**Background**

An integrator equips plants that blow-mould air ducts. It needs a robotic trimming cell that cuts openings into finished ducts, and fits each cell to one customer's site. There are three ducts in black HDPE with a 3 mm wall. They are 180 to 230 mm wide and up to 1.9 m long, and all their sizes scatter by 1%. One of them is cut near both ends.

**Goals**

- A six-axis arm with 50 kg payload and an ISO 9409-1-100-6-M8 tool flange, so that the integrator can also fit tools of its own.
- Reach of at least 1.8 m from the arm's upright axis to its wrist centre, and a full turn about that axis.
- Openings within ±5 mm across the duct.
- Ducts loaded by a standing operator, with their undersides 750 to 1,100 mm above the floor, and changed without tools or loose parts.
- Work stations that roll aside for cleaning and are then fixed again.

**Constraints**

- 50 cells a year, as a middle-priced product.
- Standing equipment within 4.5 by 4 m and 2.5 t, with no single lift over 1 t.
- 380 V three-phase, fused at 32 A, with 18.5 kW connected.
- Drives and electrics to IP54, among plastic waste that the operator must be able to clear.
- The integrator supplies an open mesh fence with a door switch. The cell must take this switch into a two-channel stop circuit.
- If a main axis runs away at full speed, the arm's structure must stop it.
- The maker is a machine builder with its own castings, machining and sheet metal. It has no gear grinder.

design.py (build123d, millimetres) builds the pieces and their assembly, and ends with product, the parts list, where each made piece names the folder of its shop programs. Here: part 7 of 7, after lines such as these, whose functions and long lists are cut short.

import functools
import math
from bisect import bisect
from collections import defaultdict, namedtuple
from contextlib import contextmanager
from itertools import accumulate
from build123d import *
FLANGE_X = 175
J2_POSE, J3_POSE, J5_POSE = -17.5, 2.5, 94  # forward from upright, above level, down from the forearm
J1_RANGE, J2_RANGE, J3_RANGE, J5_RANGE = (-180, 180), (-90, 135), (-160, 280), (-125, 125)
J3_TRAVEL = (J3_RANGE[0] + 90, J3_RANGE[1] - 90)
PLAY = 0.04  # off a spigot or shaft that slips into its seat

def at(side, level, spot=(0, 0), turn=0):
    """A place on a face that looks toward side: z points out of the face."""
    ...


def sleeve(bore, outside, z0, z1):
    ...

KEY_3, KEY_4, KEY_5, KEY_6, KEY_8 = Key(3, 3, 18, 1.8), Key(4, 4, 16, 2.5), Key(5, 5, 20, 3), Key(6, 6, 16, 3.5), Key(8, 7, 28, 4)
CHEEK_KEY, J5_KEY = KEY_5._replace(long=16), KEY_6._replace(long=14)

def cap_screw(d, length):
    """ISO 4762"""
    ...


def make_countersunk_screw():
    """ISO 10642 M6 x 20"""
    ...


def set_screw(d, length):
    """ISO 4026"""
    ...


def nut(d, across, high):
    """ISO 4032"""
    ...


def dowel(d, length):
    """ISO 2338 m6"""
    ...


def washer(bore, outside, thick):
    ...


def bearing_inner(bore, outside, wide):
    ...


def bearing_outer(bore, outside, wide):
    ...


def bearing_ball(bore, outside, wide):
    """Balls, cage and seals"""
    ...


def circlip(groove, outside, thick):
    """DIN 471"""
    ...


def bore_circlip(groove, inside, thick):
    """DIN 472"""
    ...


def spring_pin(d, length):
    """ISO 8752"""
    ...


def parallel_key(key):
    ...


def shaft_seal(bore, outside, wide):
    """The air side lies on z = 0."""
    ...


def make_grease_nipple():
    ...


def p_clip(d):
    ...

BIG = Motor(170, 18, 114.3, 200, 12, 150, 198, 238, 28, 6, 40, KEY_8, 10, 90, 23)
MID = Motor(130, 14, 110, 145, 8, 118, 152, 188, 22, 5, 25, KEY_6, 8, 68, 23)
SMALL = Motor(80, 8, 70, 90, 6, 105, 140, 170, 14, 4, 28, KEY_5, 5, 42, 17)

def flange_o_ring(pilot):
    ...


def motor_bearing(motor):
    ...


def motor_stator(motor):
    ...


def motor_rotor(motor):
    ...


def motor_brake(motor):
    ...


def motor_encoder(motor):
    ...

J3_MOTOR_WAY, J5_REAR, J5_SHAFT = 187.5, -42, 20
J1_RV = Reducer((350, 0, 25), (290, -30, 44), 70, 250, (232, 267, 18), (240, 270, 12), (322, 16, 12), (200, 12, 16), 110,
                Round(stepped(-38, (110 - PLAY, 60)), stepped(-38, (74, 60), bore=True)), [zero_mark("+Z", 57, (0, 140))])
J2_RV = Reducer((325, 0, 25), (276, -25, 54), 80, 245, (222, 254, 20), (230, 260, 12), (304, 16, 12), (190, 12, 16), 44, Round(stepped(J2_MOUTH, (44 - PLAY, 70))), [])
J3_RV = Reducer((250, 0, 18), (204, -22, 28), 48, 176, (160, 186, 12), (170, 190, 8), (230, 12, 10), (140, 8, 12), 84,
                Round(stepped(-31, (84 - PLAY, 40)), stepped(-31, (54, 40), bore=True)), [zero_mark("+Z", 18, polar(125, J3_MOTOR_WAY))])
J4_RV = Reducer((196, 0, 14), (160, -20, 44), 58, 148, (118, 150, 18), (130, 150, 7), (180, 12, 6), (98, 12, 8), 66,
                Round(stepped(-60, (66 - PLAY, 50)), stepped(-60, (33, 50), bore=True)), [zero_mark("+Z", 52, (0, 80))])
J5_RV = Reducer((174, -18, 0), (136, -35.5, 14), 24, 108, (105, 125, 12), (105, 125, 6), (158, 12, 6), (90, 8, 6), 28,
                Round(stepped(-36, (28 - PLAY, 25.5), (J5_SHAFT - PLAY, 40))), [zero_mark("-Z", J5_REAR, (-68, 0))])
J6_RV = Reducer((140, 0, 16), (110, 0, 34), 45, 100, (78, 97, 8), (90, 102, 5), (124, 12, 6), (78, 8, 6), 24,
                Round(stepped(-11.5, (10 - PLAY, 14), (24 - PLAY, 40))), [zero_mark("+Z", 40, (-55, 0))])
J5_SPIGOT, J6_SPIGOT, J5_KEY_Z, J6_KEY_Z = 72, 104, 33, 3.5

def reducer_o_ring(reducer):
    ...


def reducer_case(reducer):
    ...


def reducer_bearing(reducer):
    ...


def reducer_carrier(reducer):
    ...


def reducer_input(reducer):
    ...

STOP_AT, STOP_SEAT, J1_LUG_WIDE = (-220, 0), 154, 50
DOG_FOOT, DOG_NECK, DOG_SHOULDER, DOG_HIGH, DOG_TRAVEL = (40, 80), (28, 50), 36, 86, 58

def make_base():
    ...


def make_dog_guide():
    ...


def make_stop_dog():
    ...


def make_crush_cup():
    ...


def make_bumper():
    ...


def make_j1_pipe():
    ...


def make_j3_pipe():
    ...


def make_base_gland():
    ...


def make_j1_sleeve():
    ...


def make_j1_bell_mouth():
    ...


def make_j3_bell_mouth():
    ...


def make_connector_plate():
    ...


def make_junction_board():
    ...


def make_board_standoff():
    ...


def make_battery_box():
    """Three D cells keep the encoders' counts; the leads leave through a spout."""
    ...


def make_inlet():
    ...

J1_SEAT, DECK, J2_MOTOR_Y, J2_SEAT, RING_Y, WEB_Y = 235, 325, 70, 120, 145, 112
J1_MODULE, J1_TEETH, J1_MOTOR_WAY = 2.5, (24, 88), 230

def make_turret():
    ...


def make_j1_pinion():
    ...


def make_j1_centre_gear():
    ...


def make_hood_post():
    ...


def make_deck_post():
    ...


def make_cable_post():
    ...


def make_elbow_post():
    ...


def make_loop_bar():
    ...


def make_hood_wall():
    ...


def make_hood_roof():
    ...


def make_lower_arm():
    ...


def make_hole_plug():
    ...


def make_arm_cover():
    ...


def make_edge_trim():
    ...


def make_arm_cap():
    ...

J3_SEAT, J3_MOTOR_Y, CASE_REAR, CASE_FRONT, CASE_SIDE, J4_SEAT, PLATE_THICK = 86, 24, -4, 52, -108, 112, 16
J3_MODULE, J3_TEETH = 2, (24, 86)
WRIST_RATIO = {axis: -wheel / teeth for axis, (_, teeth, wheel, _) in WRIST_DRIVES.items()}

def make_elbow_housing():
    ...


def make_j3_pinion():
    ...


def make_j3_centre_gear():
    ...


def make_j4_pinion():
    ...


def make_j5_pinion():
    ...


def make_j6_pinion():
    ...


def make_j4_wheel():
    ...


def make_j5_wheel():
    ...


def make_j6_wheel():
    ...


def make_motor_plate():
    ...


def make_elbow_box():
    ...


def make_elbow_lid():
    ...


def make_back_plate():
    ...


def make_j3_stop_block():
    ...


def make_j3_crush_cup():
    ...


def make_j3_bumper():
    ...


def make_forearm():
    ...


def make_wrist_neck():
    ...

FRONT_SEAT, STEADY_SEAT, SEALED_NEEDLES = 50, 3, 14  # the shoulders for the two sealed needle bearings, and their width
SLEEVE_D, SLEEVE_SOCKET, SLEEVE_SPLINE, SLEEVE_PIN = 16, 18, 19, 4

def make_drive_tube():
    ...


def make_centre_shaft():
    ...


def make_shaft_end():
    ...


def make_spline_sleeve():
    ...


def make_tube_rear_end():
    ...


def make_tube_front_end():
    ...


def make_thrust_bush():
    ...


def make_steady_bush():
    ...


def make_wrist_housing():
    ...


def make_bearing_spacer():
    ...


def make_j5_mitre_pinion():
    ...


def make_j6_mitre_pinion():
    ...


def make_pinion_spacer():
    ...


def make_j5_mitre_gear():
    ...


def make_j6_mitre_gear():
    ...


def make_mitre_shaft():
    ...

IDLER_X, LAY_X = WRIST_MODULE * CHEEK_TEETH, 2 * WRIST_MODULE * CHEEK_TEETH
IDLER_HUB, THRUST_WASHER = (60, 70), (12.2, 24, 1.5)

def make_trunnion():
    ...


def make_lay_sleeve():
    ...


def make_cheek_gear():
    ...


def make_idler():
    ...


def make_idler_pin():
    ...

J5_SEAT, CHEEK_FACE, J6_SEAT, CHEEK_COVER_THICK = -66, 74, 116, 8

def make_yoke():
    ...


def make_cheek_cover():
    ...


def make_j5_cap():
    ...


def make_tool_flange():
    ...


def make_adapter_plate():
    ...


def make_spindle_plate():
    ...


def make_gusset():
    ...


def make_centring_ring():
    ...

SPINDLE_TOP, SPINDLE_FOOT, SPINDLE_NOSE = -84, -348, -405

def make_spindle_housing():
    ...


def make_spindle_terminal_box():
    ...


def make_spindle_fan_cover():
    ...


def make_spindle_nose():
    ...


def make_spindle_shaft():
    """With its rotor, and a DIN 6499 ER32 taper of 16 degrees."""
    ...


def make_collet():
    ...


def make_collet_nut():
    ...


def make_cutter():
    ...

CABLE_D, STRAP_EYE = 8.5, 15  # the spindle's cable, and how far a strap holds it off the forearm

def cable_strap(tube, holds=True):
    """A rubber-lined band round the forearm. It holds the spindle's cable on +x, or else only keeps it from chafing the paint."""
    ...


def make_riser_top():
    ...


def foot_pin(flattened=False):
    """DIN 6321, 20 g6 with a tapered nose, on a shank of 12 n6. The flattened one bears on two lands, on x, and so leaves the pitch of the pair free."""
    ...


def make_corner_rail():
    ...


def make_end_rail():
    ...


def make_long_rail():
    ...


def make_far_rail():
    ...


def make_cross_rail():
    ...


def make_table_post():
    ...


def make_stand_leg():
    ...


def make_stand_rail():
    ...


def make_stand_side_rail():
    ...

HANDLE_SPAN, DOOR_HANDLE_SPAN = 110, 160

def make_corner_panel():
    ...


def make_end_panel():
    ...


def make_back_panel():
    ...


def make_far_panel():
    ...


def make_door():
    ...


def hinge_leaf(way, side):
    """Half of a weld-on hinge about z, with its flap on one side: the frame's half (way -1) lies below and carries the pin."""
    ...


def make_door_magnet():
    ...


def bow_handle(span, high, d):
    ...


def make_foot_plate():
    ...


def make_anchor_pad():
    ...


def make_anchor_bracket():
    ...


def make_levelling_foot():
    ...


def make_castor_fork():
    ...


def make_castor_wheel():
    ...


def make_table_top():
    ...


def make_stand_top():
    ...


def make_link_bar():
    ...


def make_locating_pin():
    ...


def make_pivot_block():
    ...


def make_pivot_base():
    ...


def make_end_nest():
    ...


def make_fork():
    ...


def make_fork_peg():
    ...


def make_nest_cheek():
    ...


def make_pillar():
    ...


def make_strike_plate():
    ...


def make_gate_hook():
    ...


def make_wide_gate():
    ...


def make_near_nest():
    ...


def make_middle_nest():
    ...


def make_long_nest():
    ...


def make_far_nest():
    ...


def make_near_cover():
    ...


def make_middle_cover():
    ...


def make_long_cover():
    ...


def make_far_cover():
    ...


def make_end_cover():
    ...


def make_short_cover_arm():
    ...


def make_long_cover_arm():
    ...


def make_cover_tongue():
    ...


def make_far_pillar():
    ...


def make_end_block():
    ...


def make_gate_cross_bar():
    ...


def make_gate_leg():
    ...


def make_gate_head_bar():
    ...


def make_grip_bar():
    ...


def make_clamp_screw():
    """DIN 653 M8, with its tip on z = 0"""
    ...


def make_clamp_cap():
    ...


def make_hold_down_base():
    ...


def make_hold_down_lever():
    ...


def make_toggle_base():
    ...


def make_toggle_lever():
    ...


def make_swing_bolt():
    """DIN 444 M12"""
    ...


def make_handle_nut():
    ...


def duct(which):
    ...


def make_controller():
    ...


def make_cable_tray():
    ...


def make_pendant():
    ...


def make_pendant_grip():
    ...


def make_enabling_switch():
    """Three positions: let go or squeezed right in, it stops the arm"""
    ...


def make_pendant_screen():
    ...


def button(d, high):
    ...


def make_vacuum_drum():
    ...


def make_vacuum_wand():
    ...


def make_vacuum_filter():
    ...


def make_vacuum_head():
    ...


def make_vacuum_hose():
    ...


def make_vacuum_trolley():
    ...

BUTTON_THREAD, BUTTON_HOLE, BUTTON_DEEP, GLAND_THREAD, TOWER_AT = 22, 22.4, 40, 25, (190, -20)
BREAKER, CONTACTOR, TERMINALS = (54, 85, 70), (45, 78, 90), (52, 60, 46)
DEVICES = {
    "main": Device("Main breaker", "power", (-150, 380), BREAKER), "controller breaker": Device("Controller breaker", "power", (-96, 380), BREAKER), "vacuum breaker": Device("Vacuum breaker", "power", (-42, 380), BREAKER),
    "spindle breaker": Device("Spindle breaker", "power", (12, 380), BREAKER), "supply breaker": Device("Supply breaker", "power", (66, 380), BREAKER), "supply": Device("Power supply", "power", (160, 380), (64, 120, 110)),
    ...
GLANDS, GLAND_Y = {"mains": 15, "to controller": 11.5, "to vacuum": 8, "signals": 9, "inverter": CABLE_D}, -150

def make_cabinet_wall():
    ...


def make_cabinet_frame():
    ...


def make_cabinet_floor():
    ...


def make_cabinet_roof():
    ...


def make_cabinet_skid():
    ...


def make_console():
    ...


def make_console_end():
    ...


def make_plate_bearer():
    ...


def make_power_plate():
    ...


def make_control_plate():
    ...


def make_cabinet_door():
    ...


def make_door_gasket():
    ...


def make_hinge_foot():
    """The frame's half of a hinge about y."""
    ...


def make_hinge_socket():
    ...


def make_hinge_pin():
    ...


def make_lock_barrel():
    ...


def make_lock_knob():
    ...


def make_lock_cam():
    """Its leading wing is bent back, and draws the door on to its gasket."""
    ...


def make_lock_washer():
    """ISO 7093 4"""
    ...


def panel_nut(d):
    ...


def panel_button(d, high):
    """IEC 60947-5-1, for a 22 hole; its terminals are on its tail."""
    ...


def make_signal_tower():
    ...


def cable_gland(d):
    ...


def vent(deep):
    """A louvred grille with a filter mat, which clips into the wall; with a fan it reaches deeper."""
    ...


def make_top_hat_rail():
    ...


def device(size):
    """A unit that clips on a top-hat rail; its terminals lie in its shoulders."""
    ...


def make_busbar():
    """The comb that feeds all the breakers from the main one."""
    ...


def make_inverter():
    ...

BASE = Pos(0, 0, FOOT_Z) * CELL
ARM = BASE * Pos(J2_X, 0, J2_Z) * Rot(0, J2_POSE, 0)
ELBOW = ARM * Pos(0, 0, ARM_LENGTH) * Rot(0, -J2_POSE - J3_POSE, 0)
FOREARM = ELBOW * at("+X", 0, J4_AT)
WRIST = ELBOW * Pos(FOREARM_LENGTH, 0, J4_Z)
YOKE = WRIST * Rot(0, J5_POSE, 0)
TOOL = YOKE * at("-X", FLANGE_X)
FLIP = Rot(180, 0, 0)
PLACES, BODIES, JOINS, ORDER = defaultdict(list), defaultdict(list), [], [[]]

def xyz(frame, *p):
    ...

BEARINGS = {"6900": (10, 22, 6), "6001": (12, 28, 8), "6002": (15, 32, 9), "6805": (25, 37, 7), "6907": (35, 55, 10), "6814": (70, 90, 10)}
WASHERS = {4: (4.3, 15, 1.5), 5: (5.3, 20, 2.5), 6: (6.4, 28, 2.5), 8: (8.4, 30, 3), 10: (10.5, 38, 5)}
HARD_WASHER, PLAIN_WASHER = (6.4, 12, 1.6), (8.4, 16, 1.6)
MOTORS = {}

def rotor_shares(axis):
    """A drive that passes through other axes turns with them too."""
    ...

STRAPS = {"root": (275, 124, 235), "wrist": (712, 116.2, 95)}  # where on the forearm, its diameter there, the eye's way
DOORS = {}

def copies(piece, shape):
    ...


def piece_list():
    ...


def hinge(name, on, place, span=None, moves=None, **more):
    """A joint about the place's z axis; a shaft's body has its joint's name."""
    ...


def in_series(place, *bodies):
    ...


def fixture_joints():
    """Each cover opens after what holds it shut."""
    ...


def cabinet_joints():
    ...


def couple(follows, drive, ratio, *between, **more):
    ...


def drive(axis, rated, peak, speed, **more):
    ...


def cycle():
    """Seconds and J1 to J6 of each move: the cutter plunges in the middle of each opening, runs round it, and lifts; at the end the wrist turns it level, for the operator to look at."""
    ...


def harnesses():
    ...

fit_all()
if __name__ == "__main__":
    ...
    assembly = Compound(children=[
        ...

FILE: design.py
        *copies("Riser top", make_riser_top()),  # Riser top
        *copies("Round foot pin", foot_pin()),  # Round foot pin
        *copies("Flattened foot pin", foot_pin(flattened=True)),  # Flattened foot pin
        *copies("Dowel 16x35", dowel(16, 35)),  # Dowel 16x35
        *copies("Turret", make_turret()),  # Turret
        *copies("J1 reducer case", reducer_case(J1_RV)),  # J1 reducer case
        *copies("J1 main bearing", reducer_bearing(J1_RV)),  # J1 main bearing
        *copies("J1 output seal", shaft_seal(*J1_RV.seal)),  # J1 output seal
        *copies("J1 reducer carrier", reducer_carrier(J1_RV)),  # J1 reducer carrier
        *copies("J1 reducer input", reducer_input(J1_RV)),  # J1 reducer input
        *copies("J1 O ring", reducer_o_ring(J1_RV)),  # J1 O ring
        *copies("J1 centre gear", make_j1_centre_gear()),  # J1 centre gear
        *copies("Screw M6x25", cap_screw(6, 25)),  # Screw M6x25
        *copies("Screw M12x45", cap_screw(12, 45)),  # Screw M12x45
        *copies("Base", make_base()),  # Base
        *copies("J1 pipe", make_j1_pipe()),  # J1 pipe
        *copies("J1 bell mouth", make_j1_bell_mouth()),  # J1 bell mouth
        *copies("Stop dog", make_stop_dog()),  # Stop dog
        *copies("Dog guide", make_dog_guide()),  # Dog guide
        *copies("Crush cup", make_crush_cup()),  # Crush cup
        *copies("Bumper", make_bumper()),  # Bumper
        *copies("Screw M10x50", cap_screw(10, 50)),  # Screw M10x50
        *copies("J1 sleeve", make_j1_sleeve()),  # J1 sleeve
        *copies("Base gland", make_base_gland()),  # Base gland
        *copies("Cable post", make_cable_post()),  # Cable post
        *copies("Deck post", make_deck_post()),  # Deck post
        *copies("P clip 20", p_clip(20)),  # P clip 20
        *copies("Screw M16x55", cap_screw(16, 55)),  # Screw M16x55
        *copies("Seal 70x90x10", shaft_seal(70, 90, 10)),  # Seal 70x90x10
        *copies("Main motor stator", motor_stator(BIG)),  # Main motor stator
        *copies("Main motor brake", motor_brake(BIG)),  # Main motor brake
        *copies("Main motor encoder", motor_encoder(BIG)),  # Main motor encoder
        *copies("Main motor rotor", motor_rotor(BIG)),  # Main motor rotor
        *copies("Main motor front bearing", motor_bearing(BIG)),  # Main motor front bearing
        *copies("Main motor rear bearing", motor_bearing(BIG)),  # Main motor rear bearing
        *copies("Main motor O ring", flange_o_ring(BIG.pilot)),  # Main motor O ring
        *copies("Key 8x7x28", parallel_key(KEY_8)),  # Key 8x7x28
        *copies("J1 pinion", make_j1_pinion()),  # J1 pinion
        *copies("Washer M10", washer(*WASHERS[10])),  # Washer M10
        *copies("Screw M10x25", cap_screw(10, 25)),  # Screw M10x25
        *copies("Screw M12x30", cap_screw(12, 30)),  # Screw M12x30
        *copies("Grease nipple", make_grease_nipple()),  # Grease nipple
        *copies("Plug M6", set_screw(6, 6)),  # Plug M6
        *copies("Loop bar", make_loop_bar()),  # Loop bar
        *copies("Screw M6x16", cap_screw(6, 16)),  # Screw M6x16
        *copies("J2 reducer case", reducer_case(J2_RV)),  # J2 reducer case
        *copies("J2 main bearing", reducer_bearing(J2_RV)),  # J2 main bearing
        *copies("J2 output seal", shaft_seal(*J2_RV.seal)),  # J2 output seal
        *copies("J2 reducer carrier", reducer_carrier(J2_RV)),  # J2 reducer carrier
        *copies("J2 reducer input", reducer_input(J2_RV)),  # J2 reducer input
        *copies("J2 O ring", reducer_o_ring(J2_RV)),  # J2 O ring
        *copies("Lower arm", make_lower_arm()),  # Lower arm
        *copies("J3 pipe", make_j3_pipe()),  # J3 pipe
        *copies("J3 bell mouth", make_j3_bell_mouth()),  # J3 bell mouth
        *copies("Hole plug", make_hole_plug()),  # Hole plug
        *copies("Screw M16x50", cap_screw(16, 50)),  # Screw M16x50
        *copies("Elbow housing", make_elbow_housing()),  # Elbow housing
        *copies("Seal 50x72x8", shaft_seal(50, 72, 8)),  # Seal 50x72x8
        *copies("J3 reducer case", reducer_case(J3_RV)),  # J3 reducer case
        *copies("J3 main bearing", reducer_bearing(J3_RV)),  # J3 main bearing
        *copies("J3 output seal", shaft_seal(*J3_RV.seal)),  # J3 output seal
        *copies("J3 reducer carrier", reducer_carrier(J3_RV)),  # J3 reducer carrier
        *copies("J3 reducer input", reducer_input(J3_RV)),  # J3 reducer input
        *copies("J3 O ring", reducer_o_ring(J3_RV)),  # J3 O ring
        *copies("J3 centre gear", make_j3_centre_gear()),  # J3 centre gear
        *copies("Screw M5x16", cap_screw(5, 16)),  # Screw M5x16
        *copies("Screw M10x35", cap_screw(10, 35)),  # Screw M10x35
        *copies("Back plate", make_back_plate()),  # Back plate
        *copies("J3 stop block", make_j3_stop_block()),  # J3 stop block
        *copies("J3 crush cup", make_j3_crush_cup()),  # J3 crush cup
        *copies("J3 bumper", make_j3_bumper()),  # J3 bumper
        *copies("Screw M6x12", cap_screw(6, 12)),  # Screw M6x12
        *copies("Screw M12x35", cap_screw(12, 35)),  # Screw M12x35
        *copies("Elbow motor stator", motor_stator(MID)),  # Elbow motor stator
        *copies("Elbow motor brake", motor_brake(MID)),  # Elbow motor brake
        *copies("Elbow motor encoder", motor_encoder(MID)),  # Elbow motor encoder
        *copies("Elbow motor rotor", motor_rotor(MID)),  # Elbow motor rotor
        *copies("Elbow motor front bearing", motor_bearing(MID)),  # Elbow motor front bearing
        *copies("Elbow motor rear bearing", motor_bearing(MID)),  # Elbow motor rear bearing
        *copies("Elbow motor O ring", flange_o_ring(MID.pilot)),  # Elbow motor O ring
        *copies("Key 6x6x16", parallel_key(KEY_6)),  # Key 6x6x16
        *copies("J3 pinion", make_j3_pinion()),  # J3 pinion
        *copies("Washer M8", washer(*WASHERS[8])),  # Washer M8
        *copies("Screw M8x20", cap_screw(8, 20)),  # Screw M8x20
        *copies("Screw M8x25", cap_screw(8, 25)),  # Screw M8x25
        *copies("J4 reducer case", reducer_case(J4_RV)),  # J4 reducer case
        *copies("J4 main bearing", reducer_bearing(J4_RV)),  # J4 main bearing
        *copies("J4 output seal", shaft_seal(*J4_RV.seal)),  # J4 output seal
        *copies("J4 reducer carrier", reducer_carrier(J4_RV)),  # J4 reducer carrier
        *copies("J4 reducer input", reducer_input(J4_RV)),  # J4 reducer input
        *copies("J4 O ring", reducer_o_ring(J4_RV)),  # J4 O ring
        *copies("Forearm", make_forearm()),  # Forearm
        *copies("Screw M8x90", cap_screw(8, 90)),  # Screw M8x90
        *copies("Bearing 6805 inner ring", bearing_inner(*BEARINGS["6805"])),  # Bearing 6805 inner ring
        *copies("Bearing 6805 ball ring", bearing_ball(*BEARINGS["6805"])),  # Bearing 6805 ball ring
        *copies("Bearing 6805 outer ring", bearing_outer(*BEARINGS["6805"])),  # Bearing 6805 outer ring
        *copies("J4 wheel", make_j4_wheel()),  # J4 wheel
        *copies("Screw M4x16", cap_screw(4, 16)),  # Screw M4x16
        *copies("Wrist housing", make_wrist_housing()),  # Wrist housing
        *copies("J5 mitre pinion", make_j5_mitre_pinion()),  # J5 mitre pinion
        *copies("Bearing 6001 inner ring", bearing_inner(*BEARINGS["6001"])),  # Bearing 6001 inner ring
        *copies("Bearing 6001 ball ring", bearing_ball(*BEARINGS["6001"])),  # Bearing 6001 ball ring
        *copies("Bearing 6001 outer ring", bearing_outer(*BEARINGS["6001"])),  # Bearing 6001 outer ring
        *copies("Pinion spacer", make_pinion_spacer()),  # Pinion spacer
        *copies("Bore circlip 28", bore_circlip(29.4, 23.6, 1.2)),  # Bore circlip 28
        *copies("Shim 12x18x1", washer(12, 18, 1)),  # Shim 12x18x1
        *copies("J6 mitre pinion", make_j6_mitre_pinion()),  # J6 mitre pinion
        *copies("Bearing 6907 inner ring", bearing_inner(*BEARINGS["6907"])),  # Bearing 6907 inner ring
        *copies("Bearing 6907 ball ring", bearing_ball(*BEARINGS["6907"])),  # Bearing 6907 ball ring
        *copies("Bearing 6907 outer ring", bearing_outer(*BEARINGS["6907"])),  # Bearing 6907 outer ring
        *copies("Circlip 35", circlip(33, 41, 1.5)),  # Circlip 35
        *copies("Bearing spacer", make_bearing_spacer()),  # Bearing spacer
        *copies("Dowel 8x20", dowel(8, 20)),  # Dowel 8x20
        *copies("Wrist neck", make_wrist_neck()),  # Wrist neck
        *copies("Hard washer M6", washer(*HARD_WASHER)),  # Hard washer M6
        *copies("Screw M6x35", cap_screw(6, 35)),  # Screw M6x35
        *copies("Tube rear end", make_tube_rear_end()),  # Tube rear end
        *copies("Drive tube", make_drive_tube()),  # Drive tube
        *copies("Steady bush", make_steady_bush()),  # Steady bush
        *copies("Thrust bush", make_thrust_bush()),  # Thrust bush
        *copies("Needle bearing HK1214", sleeve(12 + PLAY, 16, 0, SEALED_NEEDLES)),  # Needle bearing HK1214
        *copies("Tube front end", make_tube_front_end()),  # Tube front end
        *copies("Needle bearing HK1210", sleeve(12 + PLAY, 16, 0, 10)),  # Needle bearing HK1210
        *copies("Key 4x4x16", parallel_key(KEY_4)),  # Key 4x4x16
        *copies("Centre shaft", make_centre_shaft()),  # Centre shaft
        *copies("Shaft end", make_shaft_end()),  # Shaft end
        *copies("Spline sleeve", make_spline_sleeve()),  # Spline sleeve
        *copies("Spring pin 4x16", spring_pin(SLEEVE_PIN, SLEEVE_D)),  # Spring pin 4x16
        *copies("Shim 10x16x1", washer(10, 16, 1)),  # Shim 10x16x1
        *copies("Key 3x3x18", parallel_key(KEY_3)),  # Key 3x3x18
        *copies("J6 mitre gear", make_j6_mitre_gear()),  # J6 mitre gear
        *copies("Washer M4", washer(*WASHERS[4])),  # Washer M4
        *copies("Screw M4x10", cap_screw(4, 10)),  # Screw M4x10
        *copies("Plug M16", set_screw(16, 7)),  # Plug M16
        *copies("J5 wheel", make_j5_wheel()),  # J5 wheel
        *copies("Circlip 24", circlip(22.9, 29, 1.2)),  # Circlip 24
        *copies("J6 wheel", make_j6_wheel()),  # J6 wheel
        *copies("Bearing 6900 inner ring", bearing_inner(*BEARINGS["6900"])),  # Bearing 6900 inner ring
        *copies("Bearing 6900 ball ring", bearing_ball(*BEARINGS["6900"])),  # Bearing 6900 ball ring
        *copies("Bearing 6900 outer ring", bearing_outer(*BEARINGS["6900"])),  # Bearing 6900 outer ring
        *copies("Dowel 6x16", dowel(6, 16)),  # Dowel 6x16
        *copies("Motor plate", make_motor_plate()),  # Motor plate
        *copies("Screw M6x30", cap_screw(6, 30)),  # Screw M6x30
        *copies("Wrist motor stator", motor_stator(SMALL)),  # Wrist motor stator
        *copies("Wrist motor brake", motor_brake(SMALL)),  # Wrist motor brake
        *copies("Wrist motor encoder", motor_encoder(SMALL)),  # Wrist motor encoder
        *copies("Wrist motor rotor", motor_rotor(SMALL)),  # Wrist motor rotor
        *copies("Wrist motor front bearing", motor_bearing(SMALL)),  # Wrist motor front bearing
        *copies("Wrist motor rear bearing", motor_bearing(SMALL)),  # Wrist motor rear bearing
        *copies("Wrist motor O ring", flange_o_ring(SMALL.pilot)),  # Wrist motor O ring
        *copies("Key 5x5x20", parallel_key(KEY_5)),  # Key 5x5x20
        *copies("J4 pinion", make_j4_pinion()),  # J4 pinion
        *copies("Washer M5", washer(*WASHERS[5])),  # Washer M5
        *copies("Screw M5x70", cap_screw(5, 70)),  # Screw M5x70
        *copies("J5 pinion", make_j5_pinion()),  # J5 pinion
        *copies("Screw M5x35", cap_screw(5, 35)),  # Screw M5x35
        *copies("J6 pinion", make_j6_pinion()),  # J6 pinion
        *copies("Screw M5x20", cap_screw(5, 20)),  # Screw M5x20
        *copies("Yoke", make_yoke()),  # Yoke
        *copies("J5 reducer case", reducer_case(J5_RV)),  # J5 reducer case
        *copies("J5 main bearing", reducer_bearing(J5_RV)),  # J5 main bearing
        *copies("J5 output seal", shaft_seal(*J5_RV.seal)),  # J5 output seal
        *copies("J5 reducer carrier", reducer_carrier(J5_RV)),  # J5 reducer carrier
        *copies("J5 reducer input", reducer_input(J5_RV)),  # J5 reducer input
        *copies("J5 O ring", reducer_o_ring(J5_RV)),  # J5 O ring
        *copies("Shim 20x28x0.5", washer(J5_SHAFT, 28, 0.5)),  # Shim 20x28x0.5
        *copies("Key 6x6x14", parallel_key(J5_KEY)),  # Key 6x6x14
        *copies("J5 mitre gear", make_j5_mitre_gear()),  # J5 mitre gear
        *copies("Washer M6", washer(*WASHERS[6])),  # Washer M6
        *copies("Screw M6x70", cap_screw(6, 70)),  # Screw M6x70
        *copies("J5 cap", make_j5_cap()),  # J5 cap
        *copies("Screw M4x20", cap_screw(4, 20)),  # Screw M4x20
        *copies("Trunnion", make_trunnion()),  # Trunnion
        *copies("Bearing 6814 inner ring", bearing_inner(*BEARINGS["6814"])),  # Bearing 6814 inner ring
        *copies("Bearing 6814 ball ring", bearing_ball(*BEARINGS["6814"])),  # Bearing 6814 ball ring
        *copies("Bearing 6814 outer ring", bearing_outer(*BEARINGS["6814"])),  # Bearing 6814 outer ring
        *copies("Bearing 6002 inner ring", bearing_inner(*BEARINGS["6002"])),  # Bearing 6002 inner ring
        *copies("Bearing 6002 ball ring", bearing_ball(*BEARINGS["6002"])),  # Bearing 6002 ball ring
        *copies("Bearing 6002 outer ring", bearing_outer(*BEARINGS["6002"])),  # Bearing 6002 outer ring
        *copies("Mitre shaft", make_mitre_shaft()),  # Mitre shaft
        *copies("Key 5x5x16", parallel_key(CHEEK_KEY)),  # Key 5x5x16
        *copies("Cheek gear", make_cheek_gear()),  # Cheek gear
        *copies("Circlip 15", circlip(14.3, 19, 1)),  # Circlip 15
        *copies("Lay sleeve", make_lay_sleeve()),  # Lay sleeve
        *copies("Cheek cover", make_cheek_cover()),  # Cheek cover
        *copies("Idler pin", make_idler_pin()),  # Idler pin
        *copies("Thrust washer", washer(*THRUST_WASHER)),  # Thrust washer
        *copies("Idler", make_idler()),  # Idler
        *copies("Circlip 12", circlip(11.5, 16, 1)),  # Circlip 12
        *copies("J6 reducer case", reducer_case(J6_RV)),  # J6 reducer case
        *copies("J6 main bearing", reducer_bearing(J6_RV)),  # J6 main bearing
        *copies("J6 output seal", shaft_seal(*J6_RV.seal)),  # J6 output seal
        *copies("J6 reducer carrier", reducer_carrier(J6_RV)),  # J6 reducer carrier
        *copies("J6 reducer input", reducer_input(J6_RV)),  # J6 reducer input
        *copies("J6 O ring", flange_o_ring(J6_SPIGOT)),  # J6 O ring
        *copies("Tool flange", make_tool_flange()),  # Tool flange
        *copies("Elbow post", make_elbow_post()),  # Elbow post
        *copies("Nut M8", nut(8, 13, 6.8)),  # Nut M8
        *copies("Connector plate", make_connector_plate()),  # Connector plate
        *copies("Inlet", make_inlet()),  # Inlet
        *copies("Screw M4x8", cap_screw(4, 8)),  # Screw M4x8
        *copies("Battery box", make_battery_box()),  # Battery box
        *copies("Board standoff", make_board_standoff()),  # Board standoff
        *copies("Junction board", make_junction_board()),  # Junction board
        *copies("Screw M3x6", cap_screw(3, 6)),  # Screw M3x6
        *copies("Screw M6x8", cap_screw(6, 8)),  # Screw M6x8
        *copies("Screw M20x55", cap_screw(20, 55)),  # Screw M20x55
        *copies("Hood post", make_hood_post()),  # Hood post
        *copies("Hood wall", make_hood_wall()),  # Hood wall
        *copies("Hood roof", make_hood_roof()),  # Hood roof
        *copies("Screw M8x12", cap_screw(8, 12)),  # Screw M8x12
        *copies("Arm cover", make_arm_cover()),  # Arm cover
        *copies("Edge trim", make_edge_trim()),  # Edge trim
        *copies("Screw M6x10", cap_screw(6, 10)),  # Screw M6x10
        *copies("Arm cap", make_arm_cap()),  # Arm cap
        *copies("Elbow box", make_elbow_box()),  # Elbow box
        *copies("Elbow lid", make_elbow_lid()),  # Elbow lid
        *copies("Centring ring", make_centring_ring()),  # Centring ring
        *copies("Dowel 8x14", dowel(8, 14)),  # Dowel 8x14
        *copies("Adapter plate", make_adapter_plate()),  # Adapter plate
        *copies("Spindle housing", make_spindle_housing()),  # Spindle housing
        *copies("Spindle stator", sleeve(48, 80, 0, 140)),  # Spindle stator
        *copies("Spindle terminal box", make_spindle_terminal_box()),  # Spindle terminal box
        *copies("Spindle fan cover", make_spindle_fan_cover()),  # Spindle fan cover
        *copies("Spindle nose", make_spindle_nose()),  # Spindle nose
        *copies("Spindle front bearing", sleeve(35.04, 62, 0, 28)),  # Spindle front bearing
        *copies("Spindle rear bearing", sleeve(25.04, 47, 0, 12)),  # Spindle rear bearing
        *copies("Spindle shaft", make_spindle_shaft()),  # Spindle shaft
        *copies("Collet", make_collet()),  # Collet
        *copies("Collet nut", make_collet_nut()),  # Collet nut
        *copies("Cutter", make_cutter()),  # Cutter
        *copies("Spindle plate", make_spindle_plate()),  # Spindle plate
        *copies("Gusset", make_gusset()),  # Gusset
        *copies("Cable strap root", cable_strap(STRAPS["root"][1], holds=False)),  # Cable strap root
        *copies("Cable strap wrist", cable_strap(STRAPS["wrist"][1])),  # Cable strap wrist
        *copies("P clip 8.5", p_clip(CABLE_D)),  # P clip 8.5
        *copies("Corner rail", make_corner_rail()),  # Corner rail
        *copies("End rail", make_end_rail()),  # End rail
        *copies("Long rail", make_long_rail()),  # Long rail
        *copies("Far rail", make_far_rail()),  # Far rail
        *copies("Table post", make_table_post()),  # Table post
        *copies("Cross rail", make_cross_rail()),  # Cross rail
        *copies("Corner panel", make_corner_panel()),  # Corner panel
        *copies("End panel", make_end_panel()),  # End panel
        *copies("Far panel", make_far_panel()),  # Far panel
        *copies("Back panel", make_back_panel()),  # Back panel
        *copies("Foot plate", make_foot_plate()),  # Foot plate
        *copies("Anchor bracket", make_anchor_bracket()),  # Anchor bracket
        *copies("Anchor pad", make_anchor_pad()),  # Anchor pad
        *copies("Plain washer M8", washer(*PLAIN_WASHER)),  # Plain washer M8
        *copies("Table top", make_table_top()),  # Table top
        *copies("Door magnet", make_door_magnet()),  # Door magnet
        *copies("Door", make_door()),  # Door
        *copies("Bow handle", bow_handle(HANDLE_SPAN, 40, 12)),  # Bow handle
        *copies("Left door pin leaf", hinge_leaf(-1, -1)),  # Left door pin leaf
        *copies("Left door socket leaf", hinge_leaf(1, 1)),  # Left door socket leaf
        *copies("Right door pin leaf", hinge_leaf(-1, 1)),  # Right door pin leaf
        *copies("Right door socket leaf", hinge_leaf(1, -1)),  # Right door socket leaf
        *copies("Castor fork", make_castor_fork()),  # Castor fork
        *copies("Castor wheel", make_castor_wheel()),  # Castor wheel
        *copies("Levelling foot", make_levelling_foot()),  # Levelling foot
        *copies("Nut M16", nut(16, 24, 14.8)),  # Nut M16
        *copies("Pillar", make_pillar()),  # Pillar
        *copies("Locating pin", make_locating_pin()),  # Locating pin
        *copies("Nest cheek", make_nest_cheek()),  # Nest cheek
        *copies("Screw M8x80", cap_screw(8, 80)),  # Screw M8x80
        *copies("Screw M8x30", cap_screw(8, 30)),  # Screw M8x30

        *copies("Wide gate", make_wide_gate()),  # Wide gate
        *copies("Setting pin", make_locating_pin()),  # Setting pin
        *copies("Stand leg", make_stand_leg()),  # Stand leg
        *copies("Stand rail", make_stand_rail()),  # Stand rail
        *copies("Stand side rail", make_stand_side_rail()),  # Stand side rail
        *copies("Stand top", make_stand_top()),  # Stand top
        *copies("End nest", make_end_nest()),  # End nest
        *copies("Screw M8x60", cap_screw(8, 60)),  # Screw M8x60
        *copies("Link bar", make_link_bar()),  # Link bar
        *copies("Screw M8x16", cap_screw(8, 16)),  # Screw M8x16
        *copies("Near duct", duct("near")),  # Near duct
        *copies("Middle duct", duct("middle")),  # Middle duct
        *copies("Far duct", duct("far")),  # Far duct
        *copies("Countersunk screw M6x20", make_countersunk_screw()),  # Countersunk screw M6x20
        *copies("Near nest", make_near_nest()),  # Near nest
        *copies("Middle nest", make_middle_nest()),  # Middle nest
        *copies("Long nest", make_long_nest()),  # Long nest
        *copies("Far nest", make_far_nest()),  # Far nest
        *copies("Far pillar", make_far_pillar()),  # Far pillar
        *copies("End block", make_end_block()),  # End block
        *copies("Near cover", make_near_cover()),  # Near cover
        *copies("Middle cover", make_middle_cover()),  # Middle cover
        *copies("Long cover", make_long_cover()),  # Long cover
        *copies("Far cover", make_far_cover()),  # Far cover
        *copies("End cover", make_end_cover()),  # End cover
        *copies("Short cover arm", make_short_cover_arm()),  # Short cover arm
        *copies("Long cover arm", make_long_cover_arm()),  # Long cover arm
        *copies("Cover tongue", make_cover_tongue()),  # Cover tongue
        *copies("Grip bar", make_grip_bar()),  # Grip bar
        *copies("Clamp screw", make_clamp_screw()),  # Clamp screw
        *copies("Clamp cap", make_clamp_cap()),  # Clamp cap
        *copies("Gate cross bar", make_gate_cross_bar()),  # Gate cross bar
        *copies("Gate leg", make_gate_leg()),  # Gate leg
        *copies("Gate head bar", make_gate_head_bar()),  # Gate head bar
        *copies("Hold-down clamp base", make_hold_down_base()),  # Hold-down clamp base
        *copies("Hold-down clamp lever", make_hold_down_lever()),  # Hold-down clamp lever
        *copies("Door handle", bow_handle(DOOR_HANDLE_SPAN, 32, 12)),  # Door handle
        *copies("Dowel 8x50", dowel(8, 50)),  # Dowel 8x50
        *copies("Screw M8x100", cap_screw(8, 100)),  # Screw M8x100
        *copies("Screw M6x20", cap_screw(6, 20)),  # Screw M6x20
        *copies("Screw M6x40", cap_screw(6, 40)),  # Screw M6x40
        *copies("Fork", make_fork()),  # Fork
        *copies("Fork peg", make_fork_peg()),  # Fork peg
        *copies("Pivot block", make_pivot_block()),  # Pivot block
        *copies("Dowel 12x40", dowel(12, 40)),  # Dowel 12x40
        *copies("Screw M6x45", cap_screw(6, 45)),  # Screw M6x45
        *copies("Toggle clamp base", make_toggle_base()),  # Toggle clamp base
        *copies("Toggle clamp lever", make_toggle_lever()),  # Toggle clamp lever
        *copies("Gate hook", make_gate_hook()),  # Gate hook
        *copies("Strike plate", make_strike_plate()),  # Strike plate
        *copies("Swing bolt", make_swing_bolt()),  # Swing bolt
        *copies("Pivot base", make_pivot_base()),  # Pivot base
        *copies("Screw M8x45", cap_screw(8, 45)),  # Screw M8x45
        *copies("Handle nut", make_handle_nut()),  # Handle nut
        *copies("Cable tray", make_cable_tray()),  # Cable tray
        *copies("Controller", make_controller()),  # Controller
        *copies("Controller stop button", button(44, 34)),  # Controller stop button
        *copies("Pendant", make_pendant()),  # Pendant
        *copies("Pendant screen", make_pendant_screen()),  # Pendant screen
        *copies("Pendant knob", button(29, 11)),  # Pendant knob
        *copies("Pendant stop button", button(36, 26)),  # Pendant stop button
        *copies("Enabling switch", make_enabling_switch()),  # Enabling switch
        *copies("Vacuum trolley", make_vacuum_trolley()),  # Vacuum trolley
        *copies("Vacuum drum", make_vacuum_drum()),  # Vacuum drum
        *copies("Vacuum head", make_vacuum_head()),  # Vacuum head
        *copies("Vacuum hose", make_vacuum_hose()),  # Vacuum hose
        *copies("Pendant grip", make_pendant_grip()),  # Pendant grip
        *copies("Vacuum wand", make_vacuum_wand()),  # Vacuum wand
        *copies("Vacuum filter", make_vacuum_filter()),  # Vacuum filter
        *copies("Cabinet skid", make_cabinet_skid()),  # Cabinet skid
        *copies("Cabinet floor", make_cabinet_floor()),  # Cabinet floor
        *copies("Cabinet wall", make_cabinet_wall()),  # Cabinet wall
        *copies("Plate bearer", make_plate_bearer()),  # Plate bearer
        *copies("Cabinet frame", make_cabinet_frame()),  # Cabinet frame
        *copies("Cabinet roof", make_cabinet_roof()),  # Cabinet roof
        *copies("Console", make_console()),  # Console
        *copies("Console end", make_console_end()),  # Console end
        *copies("Power plate", make_power_plate()),  # Power plate
        *copies("Control plate", make_control_plate()),  # Control plate
        *copies("Top-hat rail", make_top_hat_rail()),  # Top-hat rail
        *copies("Busbar", make_busbar()),  # Busbar
        *copies("Inverter", make_inverter()),  # Inverter
        *copies("Signal tower", make_signal_tower()),  # Signal tower
        *copies("Cabinet door", make_cabinet_door()),  # Cabinet door
        *copies("Door gasket", make_door_gasket()),  # Door gasket
        *copies("Lock barrel", make_lock_barrel()),  # Lock barrel
        *copies("Lock knob", make_lock_knob()),  # Lock knob
        *copies("Lock cam", make_lock_cam()),  # Lock cam
        *copies("Lock washer", make_lock_washer()),  # Lock washer
        *copies("Hinge foot", make_hinge_foot()),  # Hinge foot
        *copies("Hinge pin", make_hinge_pin()),  # Hinge pin
        *copies("Hinge socket", make_hinge_socket()),  # Hinge socket
        *copies("Filter fan", vent(60)),  # Filter fan
        *copies("Outlet filter", vent(20)),  # Outlet filter
        *copies("Panel nut M22", panel_nut(BUTTON_THREAD)),  # Panel nut M22
        *copies("Panel nut M25", panel_nut(GLAND_THREAD)),  # Panel nut M25
        *copies("Screw M5x8", cap_screw(5, 8)),  # Screw M5x8
        *copies("Cable gland 15", cable_gland(GLANDS["mains"])),  # Cable gland 15
        *copies("Cable gland 11.5", cable_gland(GLANDS["to controller"])),  # Cable gland 11.5
        *copies("Cable gland 8", cable_gland(GLANDS["to vacuum"])),  # Cable gland 8
        *copies("Cable gland 9", cable_gland(GLANDS["signals"])),  # Cable gland 9
        *copies("Cable gland 8.5", cable_gland(GLANDS["inverter"])),  # Cable gland 8.5
        *copies("Main breaker", device(BREAKER)),  # Main breaker
        *copies("Controller breaker", device(BREAKER)),  # Controller breaker
        *copies("Vacuum breaker", device(BREAKER)),  # Vacuum breaker
        *copies("Spindle breaker", device(BREAKER)),  # Spindle breaker
        *copies("Supply breaker", device(BREAKER)),  # Supply breaker
        *copies("Contactor", device(CONTACTOR)),  # Contactor
        *copies("Terminal block", device(TERMINALS)),  # Terminal block
        *copies("Power supply", device(DEVICES["supply"].size)),  # Power supply
        *copies("PLC", device(DEVICES["PLC"].size)),  # PLC
        *copies("Safety relay", device(DEVICES["relay"].size)),  # Safety relay
        *copies("Signal block", device(DEVICES["signals"].size)),  # Signal block
        *copies("Grey button", panel_button(30, 14)),  # Grey button
        *copies("Green button", panel_button(30, 14)),  # Green button
        *copies("Stop button", panel_button(44, 34)),  # Stop button
        *copies("Nut M6", nut(6, 10, 5.2)),  # Nut M6
    ])

    product = {
        "name": "Robotic trimming cell for plastic ducts",
        "yearly": 50,
        "pieces": piece_list(),
        "bodies": dict(BODIES),
        "joins": JOINS,
        "joints": [
            # In the cell a keep-out zone holds the arm clear of table and floor; the lower arm has J2's whole range where it swings between table and stand.
            hinge("J1", "cell", BASE, J1_RANGE, "turret"),
            {**hinge("J1 dog", "cell", BASE * Pos(*STOP_AT, STOP_SEAT) * at("+Y", 0), (-DOG_TRAVEL, DOG_TRAVEL)), "type": "slide"},
            hinge("J2", "turret", ARM * at("+Y", J2_SEAT), [a - J2_POSE for a in J2_RANGE], "lower arm", after={"J1": 70, "J3": 40}),
            hinge("J3", "lower arm", ELBOW * at("-Y", J3_SEAT), [a - J3_POSE - J2_POSE for a in J3_TRAVEL], "elbow"),
            hinge("J4", "elbow", FOREARM * Pos(0, 0, J4_SEAT), (-360, 360), "forearm"),
            hinge("J5", "forearm", WRIST * at("+Y", 0), [a - J5_POSE for a in J5_RANGE], "yoke"),
            hinge("J6", "yoke", YOKE * at("+X", FLANGE_X), (-360, 360), "tool"),
            hinge("spindle", "tool", TOOL * Pos(0, 0, SPINDLE_FOOT)),
            hinge("J1 input", "turret", BASE), hinge("J3 input", "elbow", ELBOW * at("+Y", J3_SEAT)), hinge("J4 input", "elbow", FOREARM),
            hinge("J5 tube", "forearm", FOREARM), hinge("J5 input", "yoke", WRIST * at("+Y", J5_SEAT)),
            hinge("J6 idler", "yoke", YOKE * at("+Y", 64, (IDLER_X, 0))),
            hinge("J6 lay shaft", "yoke", YOKE * at("+Y", 40, (LAY_X, 0))), hinge("J6 input", "yoke", YOKE * at("+X", J6_SEAT)),
            *in_series(FOREARM, "forearm", "J6 shaft by J5", "J6 shaft"), *in_series(YOKE * at("+Y", 40), "forearm", "J6 cross shaft by J5", "J6 cross shaft"),
            *[joint for axis, (size, place, *_) in MOTORS.items() for joint in in_series(place, "turret" if size is BIG else "elbow", *rotor_shares(axis), f"{axis} rotor")],
            *[hinge(name, "cell", pivot * FLIP, (0, 170), holds_by=[magnet, leaf]) for name, (pivot, leaf, magnet) in DOORS.items()],
            *fixture_joints(), *cabinet_joints(),
        ],
        "stops": [{"joint": "J1 dog", "at": way * DOG_TRAVEL, "between": ["Stop dog-1", f"Bumper-{k}"]} for k, way in ((1, -1), (2, 1))],
        "followers": [{"joint": "J1 dog", "between": ["Stop dog-1", "Turret-1"], "pushed": True}],
        "couples": [
            couple("J1 input", "J1", 35, "J1 reducer input-1", "J1 reducer carrier-1", unit=True), couple("J1 rotor", "J1 input", J1_TEETH[1] / J1_TEETH[0], "J1 pinion-1", "J1 centre gear-1"),
            couple("J2 rotor", "J2", 171, "J2 reducer input-1", "J2 reducer carrier-1", unit=True),
            couple("J3 input", "J3", -37, "J3 reducer input-1", "J3 reducer carrier-1", unit=True), couple("J3 rotor", "J3 input", -J3_TEETH[1] / J3_TEETH[0], "J3 pinion-1", "J3 centre gear-1"),
            couple("J4 input", "J4", -27, "J4 reducer input-1", "J4 reducer carrier-1", unit=True), couple("J4 rotor", "J4 input", WRIST_RATIO["J4"], "J4 pinion-1", "J4 wheel-1"),
            couple("J5 input", "J5", 44, "J5 reducer input-1", "J5 reducer carrier-1", unit=True), couple("J5 tube", "J5 input", -45 / 44, "J5 mitre pinion-1", "J5 mitre gear-1"),
            couple("J5 rotor", "J5 tube", WRIST_RATIO["J5"], "J5 pinion-1", "J5 wheel-1"),
            couple("J6 input", "J6", -45, "J6 reducer input-1", "J6 reducer carrier-1", unit=True), couple("J6 lay shaft", "J6 input", -1, "Mitre shaft-2", "J6 mitre gear-1"),
            couple("J6 idler", "J6 lay shaft", -1, "Idler-1", "Cheek gear-2"), couple("J6 cross shaft", "J6 idler", -1, "Cheek gear-1", "Idler-1"),
            couple("J6 shaft", "J6 cross shaft", 1, "J6 mitre pinion-1", "Mitre shaft-1"), couple("J6 rotor", "J6 shaft", WRIST_RATIO["J6"], "J6 pinion-1", "J6 wheel-1"),
            couple("J5 rotor by J4", "J4", WRIST_RATIO["J5"], "J5 pinion-1", "J5 wheel-1"), couple("J6 rotor by J4", "J4", WRIST_RATIO["J6"], "J6 pinion-1", "J6 wheel-1"), couple("J6 cross shaft by J5", "J5", 1, "Cheek gear-1", "Idler-1"),
            couple("J6 shaft by J5", "J6 cross shaft by J5", 1, "J6 mitre pinion-1", "Mitre shaft-1"), couple("J6 rotor by J5", "J6 shaft by J5", WRIST_RATIO["J6"], "J6 pinion-1", "J6 wheel-1"),
        ],
        "drives": [drive("J1", 2550, 6300, 175), drive("J2", 3140, 7500, 147), drive("J3", 1350, 3400, 175), drive("J4", 206, 520, 250),
                   drive("J5", 206, 520, 250, **{"with": "J4"}), drive("J6", 127, 320, 355, **{"with": "J5"}),  # the J6 motor turns with J4 as well
                   {"joint": "spindle", "by": ["Spindle stator-1", "Spindle shaft-1"], "rated": 1.85, "peak": 2.8, "speed": 108000}],
        "tools": [{"on": "Tool flange-1", "at": xyz(TOOL), "payload_kg": 50}],  # the arm's rating, of which spindle and bracket take 17
        "order": ORDER[0],
        "harnesses": harnesses(),
        "show": [{"move": {**dict(zip(("J1", "J2", "J3", "J4", "J5", "J6"), pose)), "spindle": 600 * k}, "seconds": seconds} for k, (seconds, pose) in enumerate(cycle(), 1)],
        "tolerances": {"together": [["Base", "Dog guide"], ["Elbow housing", "Motor plate"], ["Elbow housing", "J3 stop block"], ["Wrist housing", "Wrist neck"], ["Yoke", "Cheek cover"], ["Adapter plate", "Spindle plate"]]},
        "stands": False,
        "mounted": ["Floor plate-1", "Anchor bracket-1", "Anchor bracket-2", "Anchor bracket-3", "Cable tray-1"],  # the floor's anchors are the building's
        # IP54 holds for gear rooms, motors, cabinets, and the base with its junction board. The lower arm's hollow is open and drained, and only the sleeved harness passes through it.
        # The cell runs only inside the user's guard fence, whose door switch takes the open end of the harness Guard
        # the arm's 560 kg, and an estimate for the rest: spindle 17, riser 460, table 470, stand 60, fixtures 250, cabinets and vacuum 380
        "spec": {"grams": 2200000, "volts": 380, "watts": 18500, "ip": 54, "mates": [["Tool flange-1", "PCD 100"]]},
    }
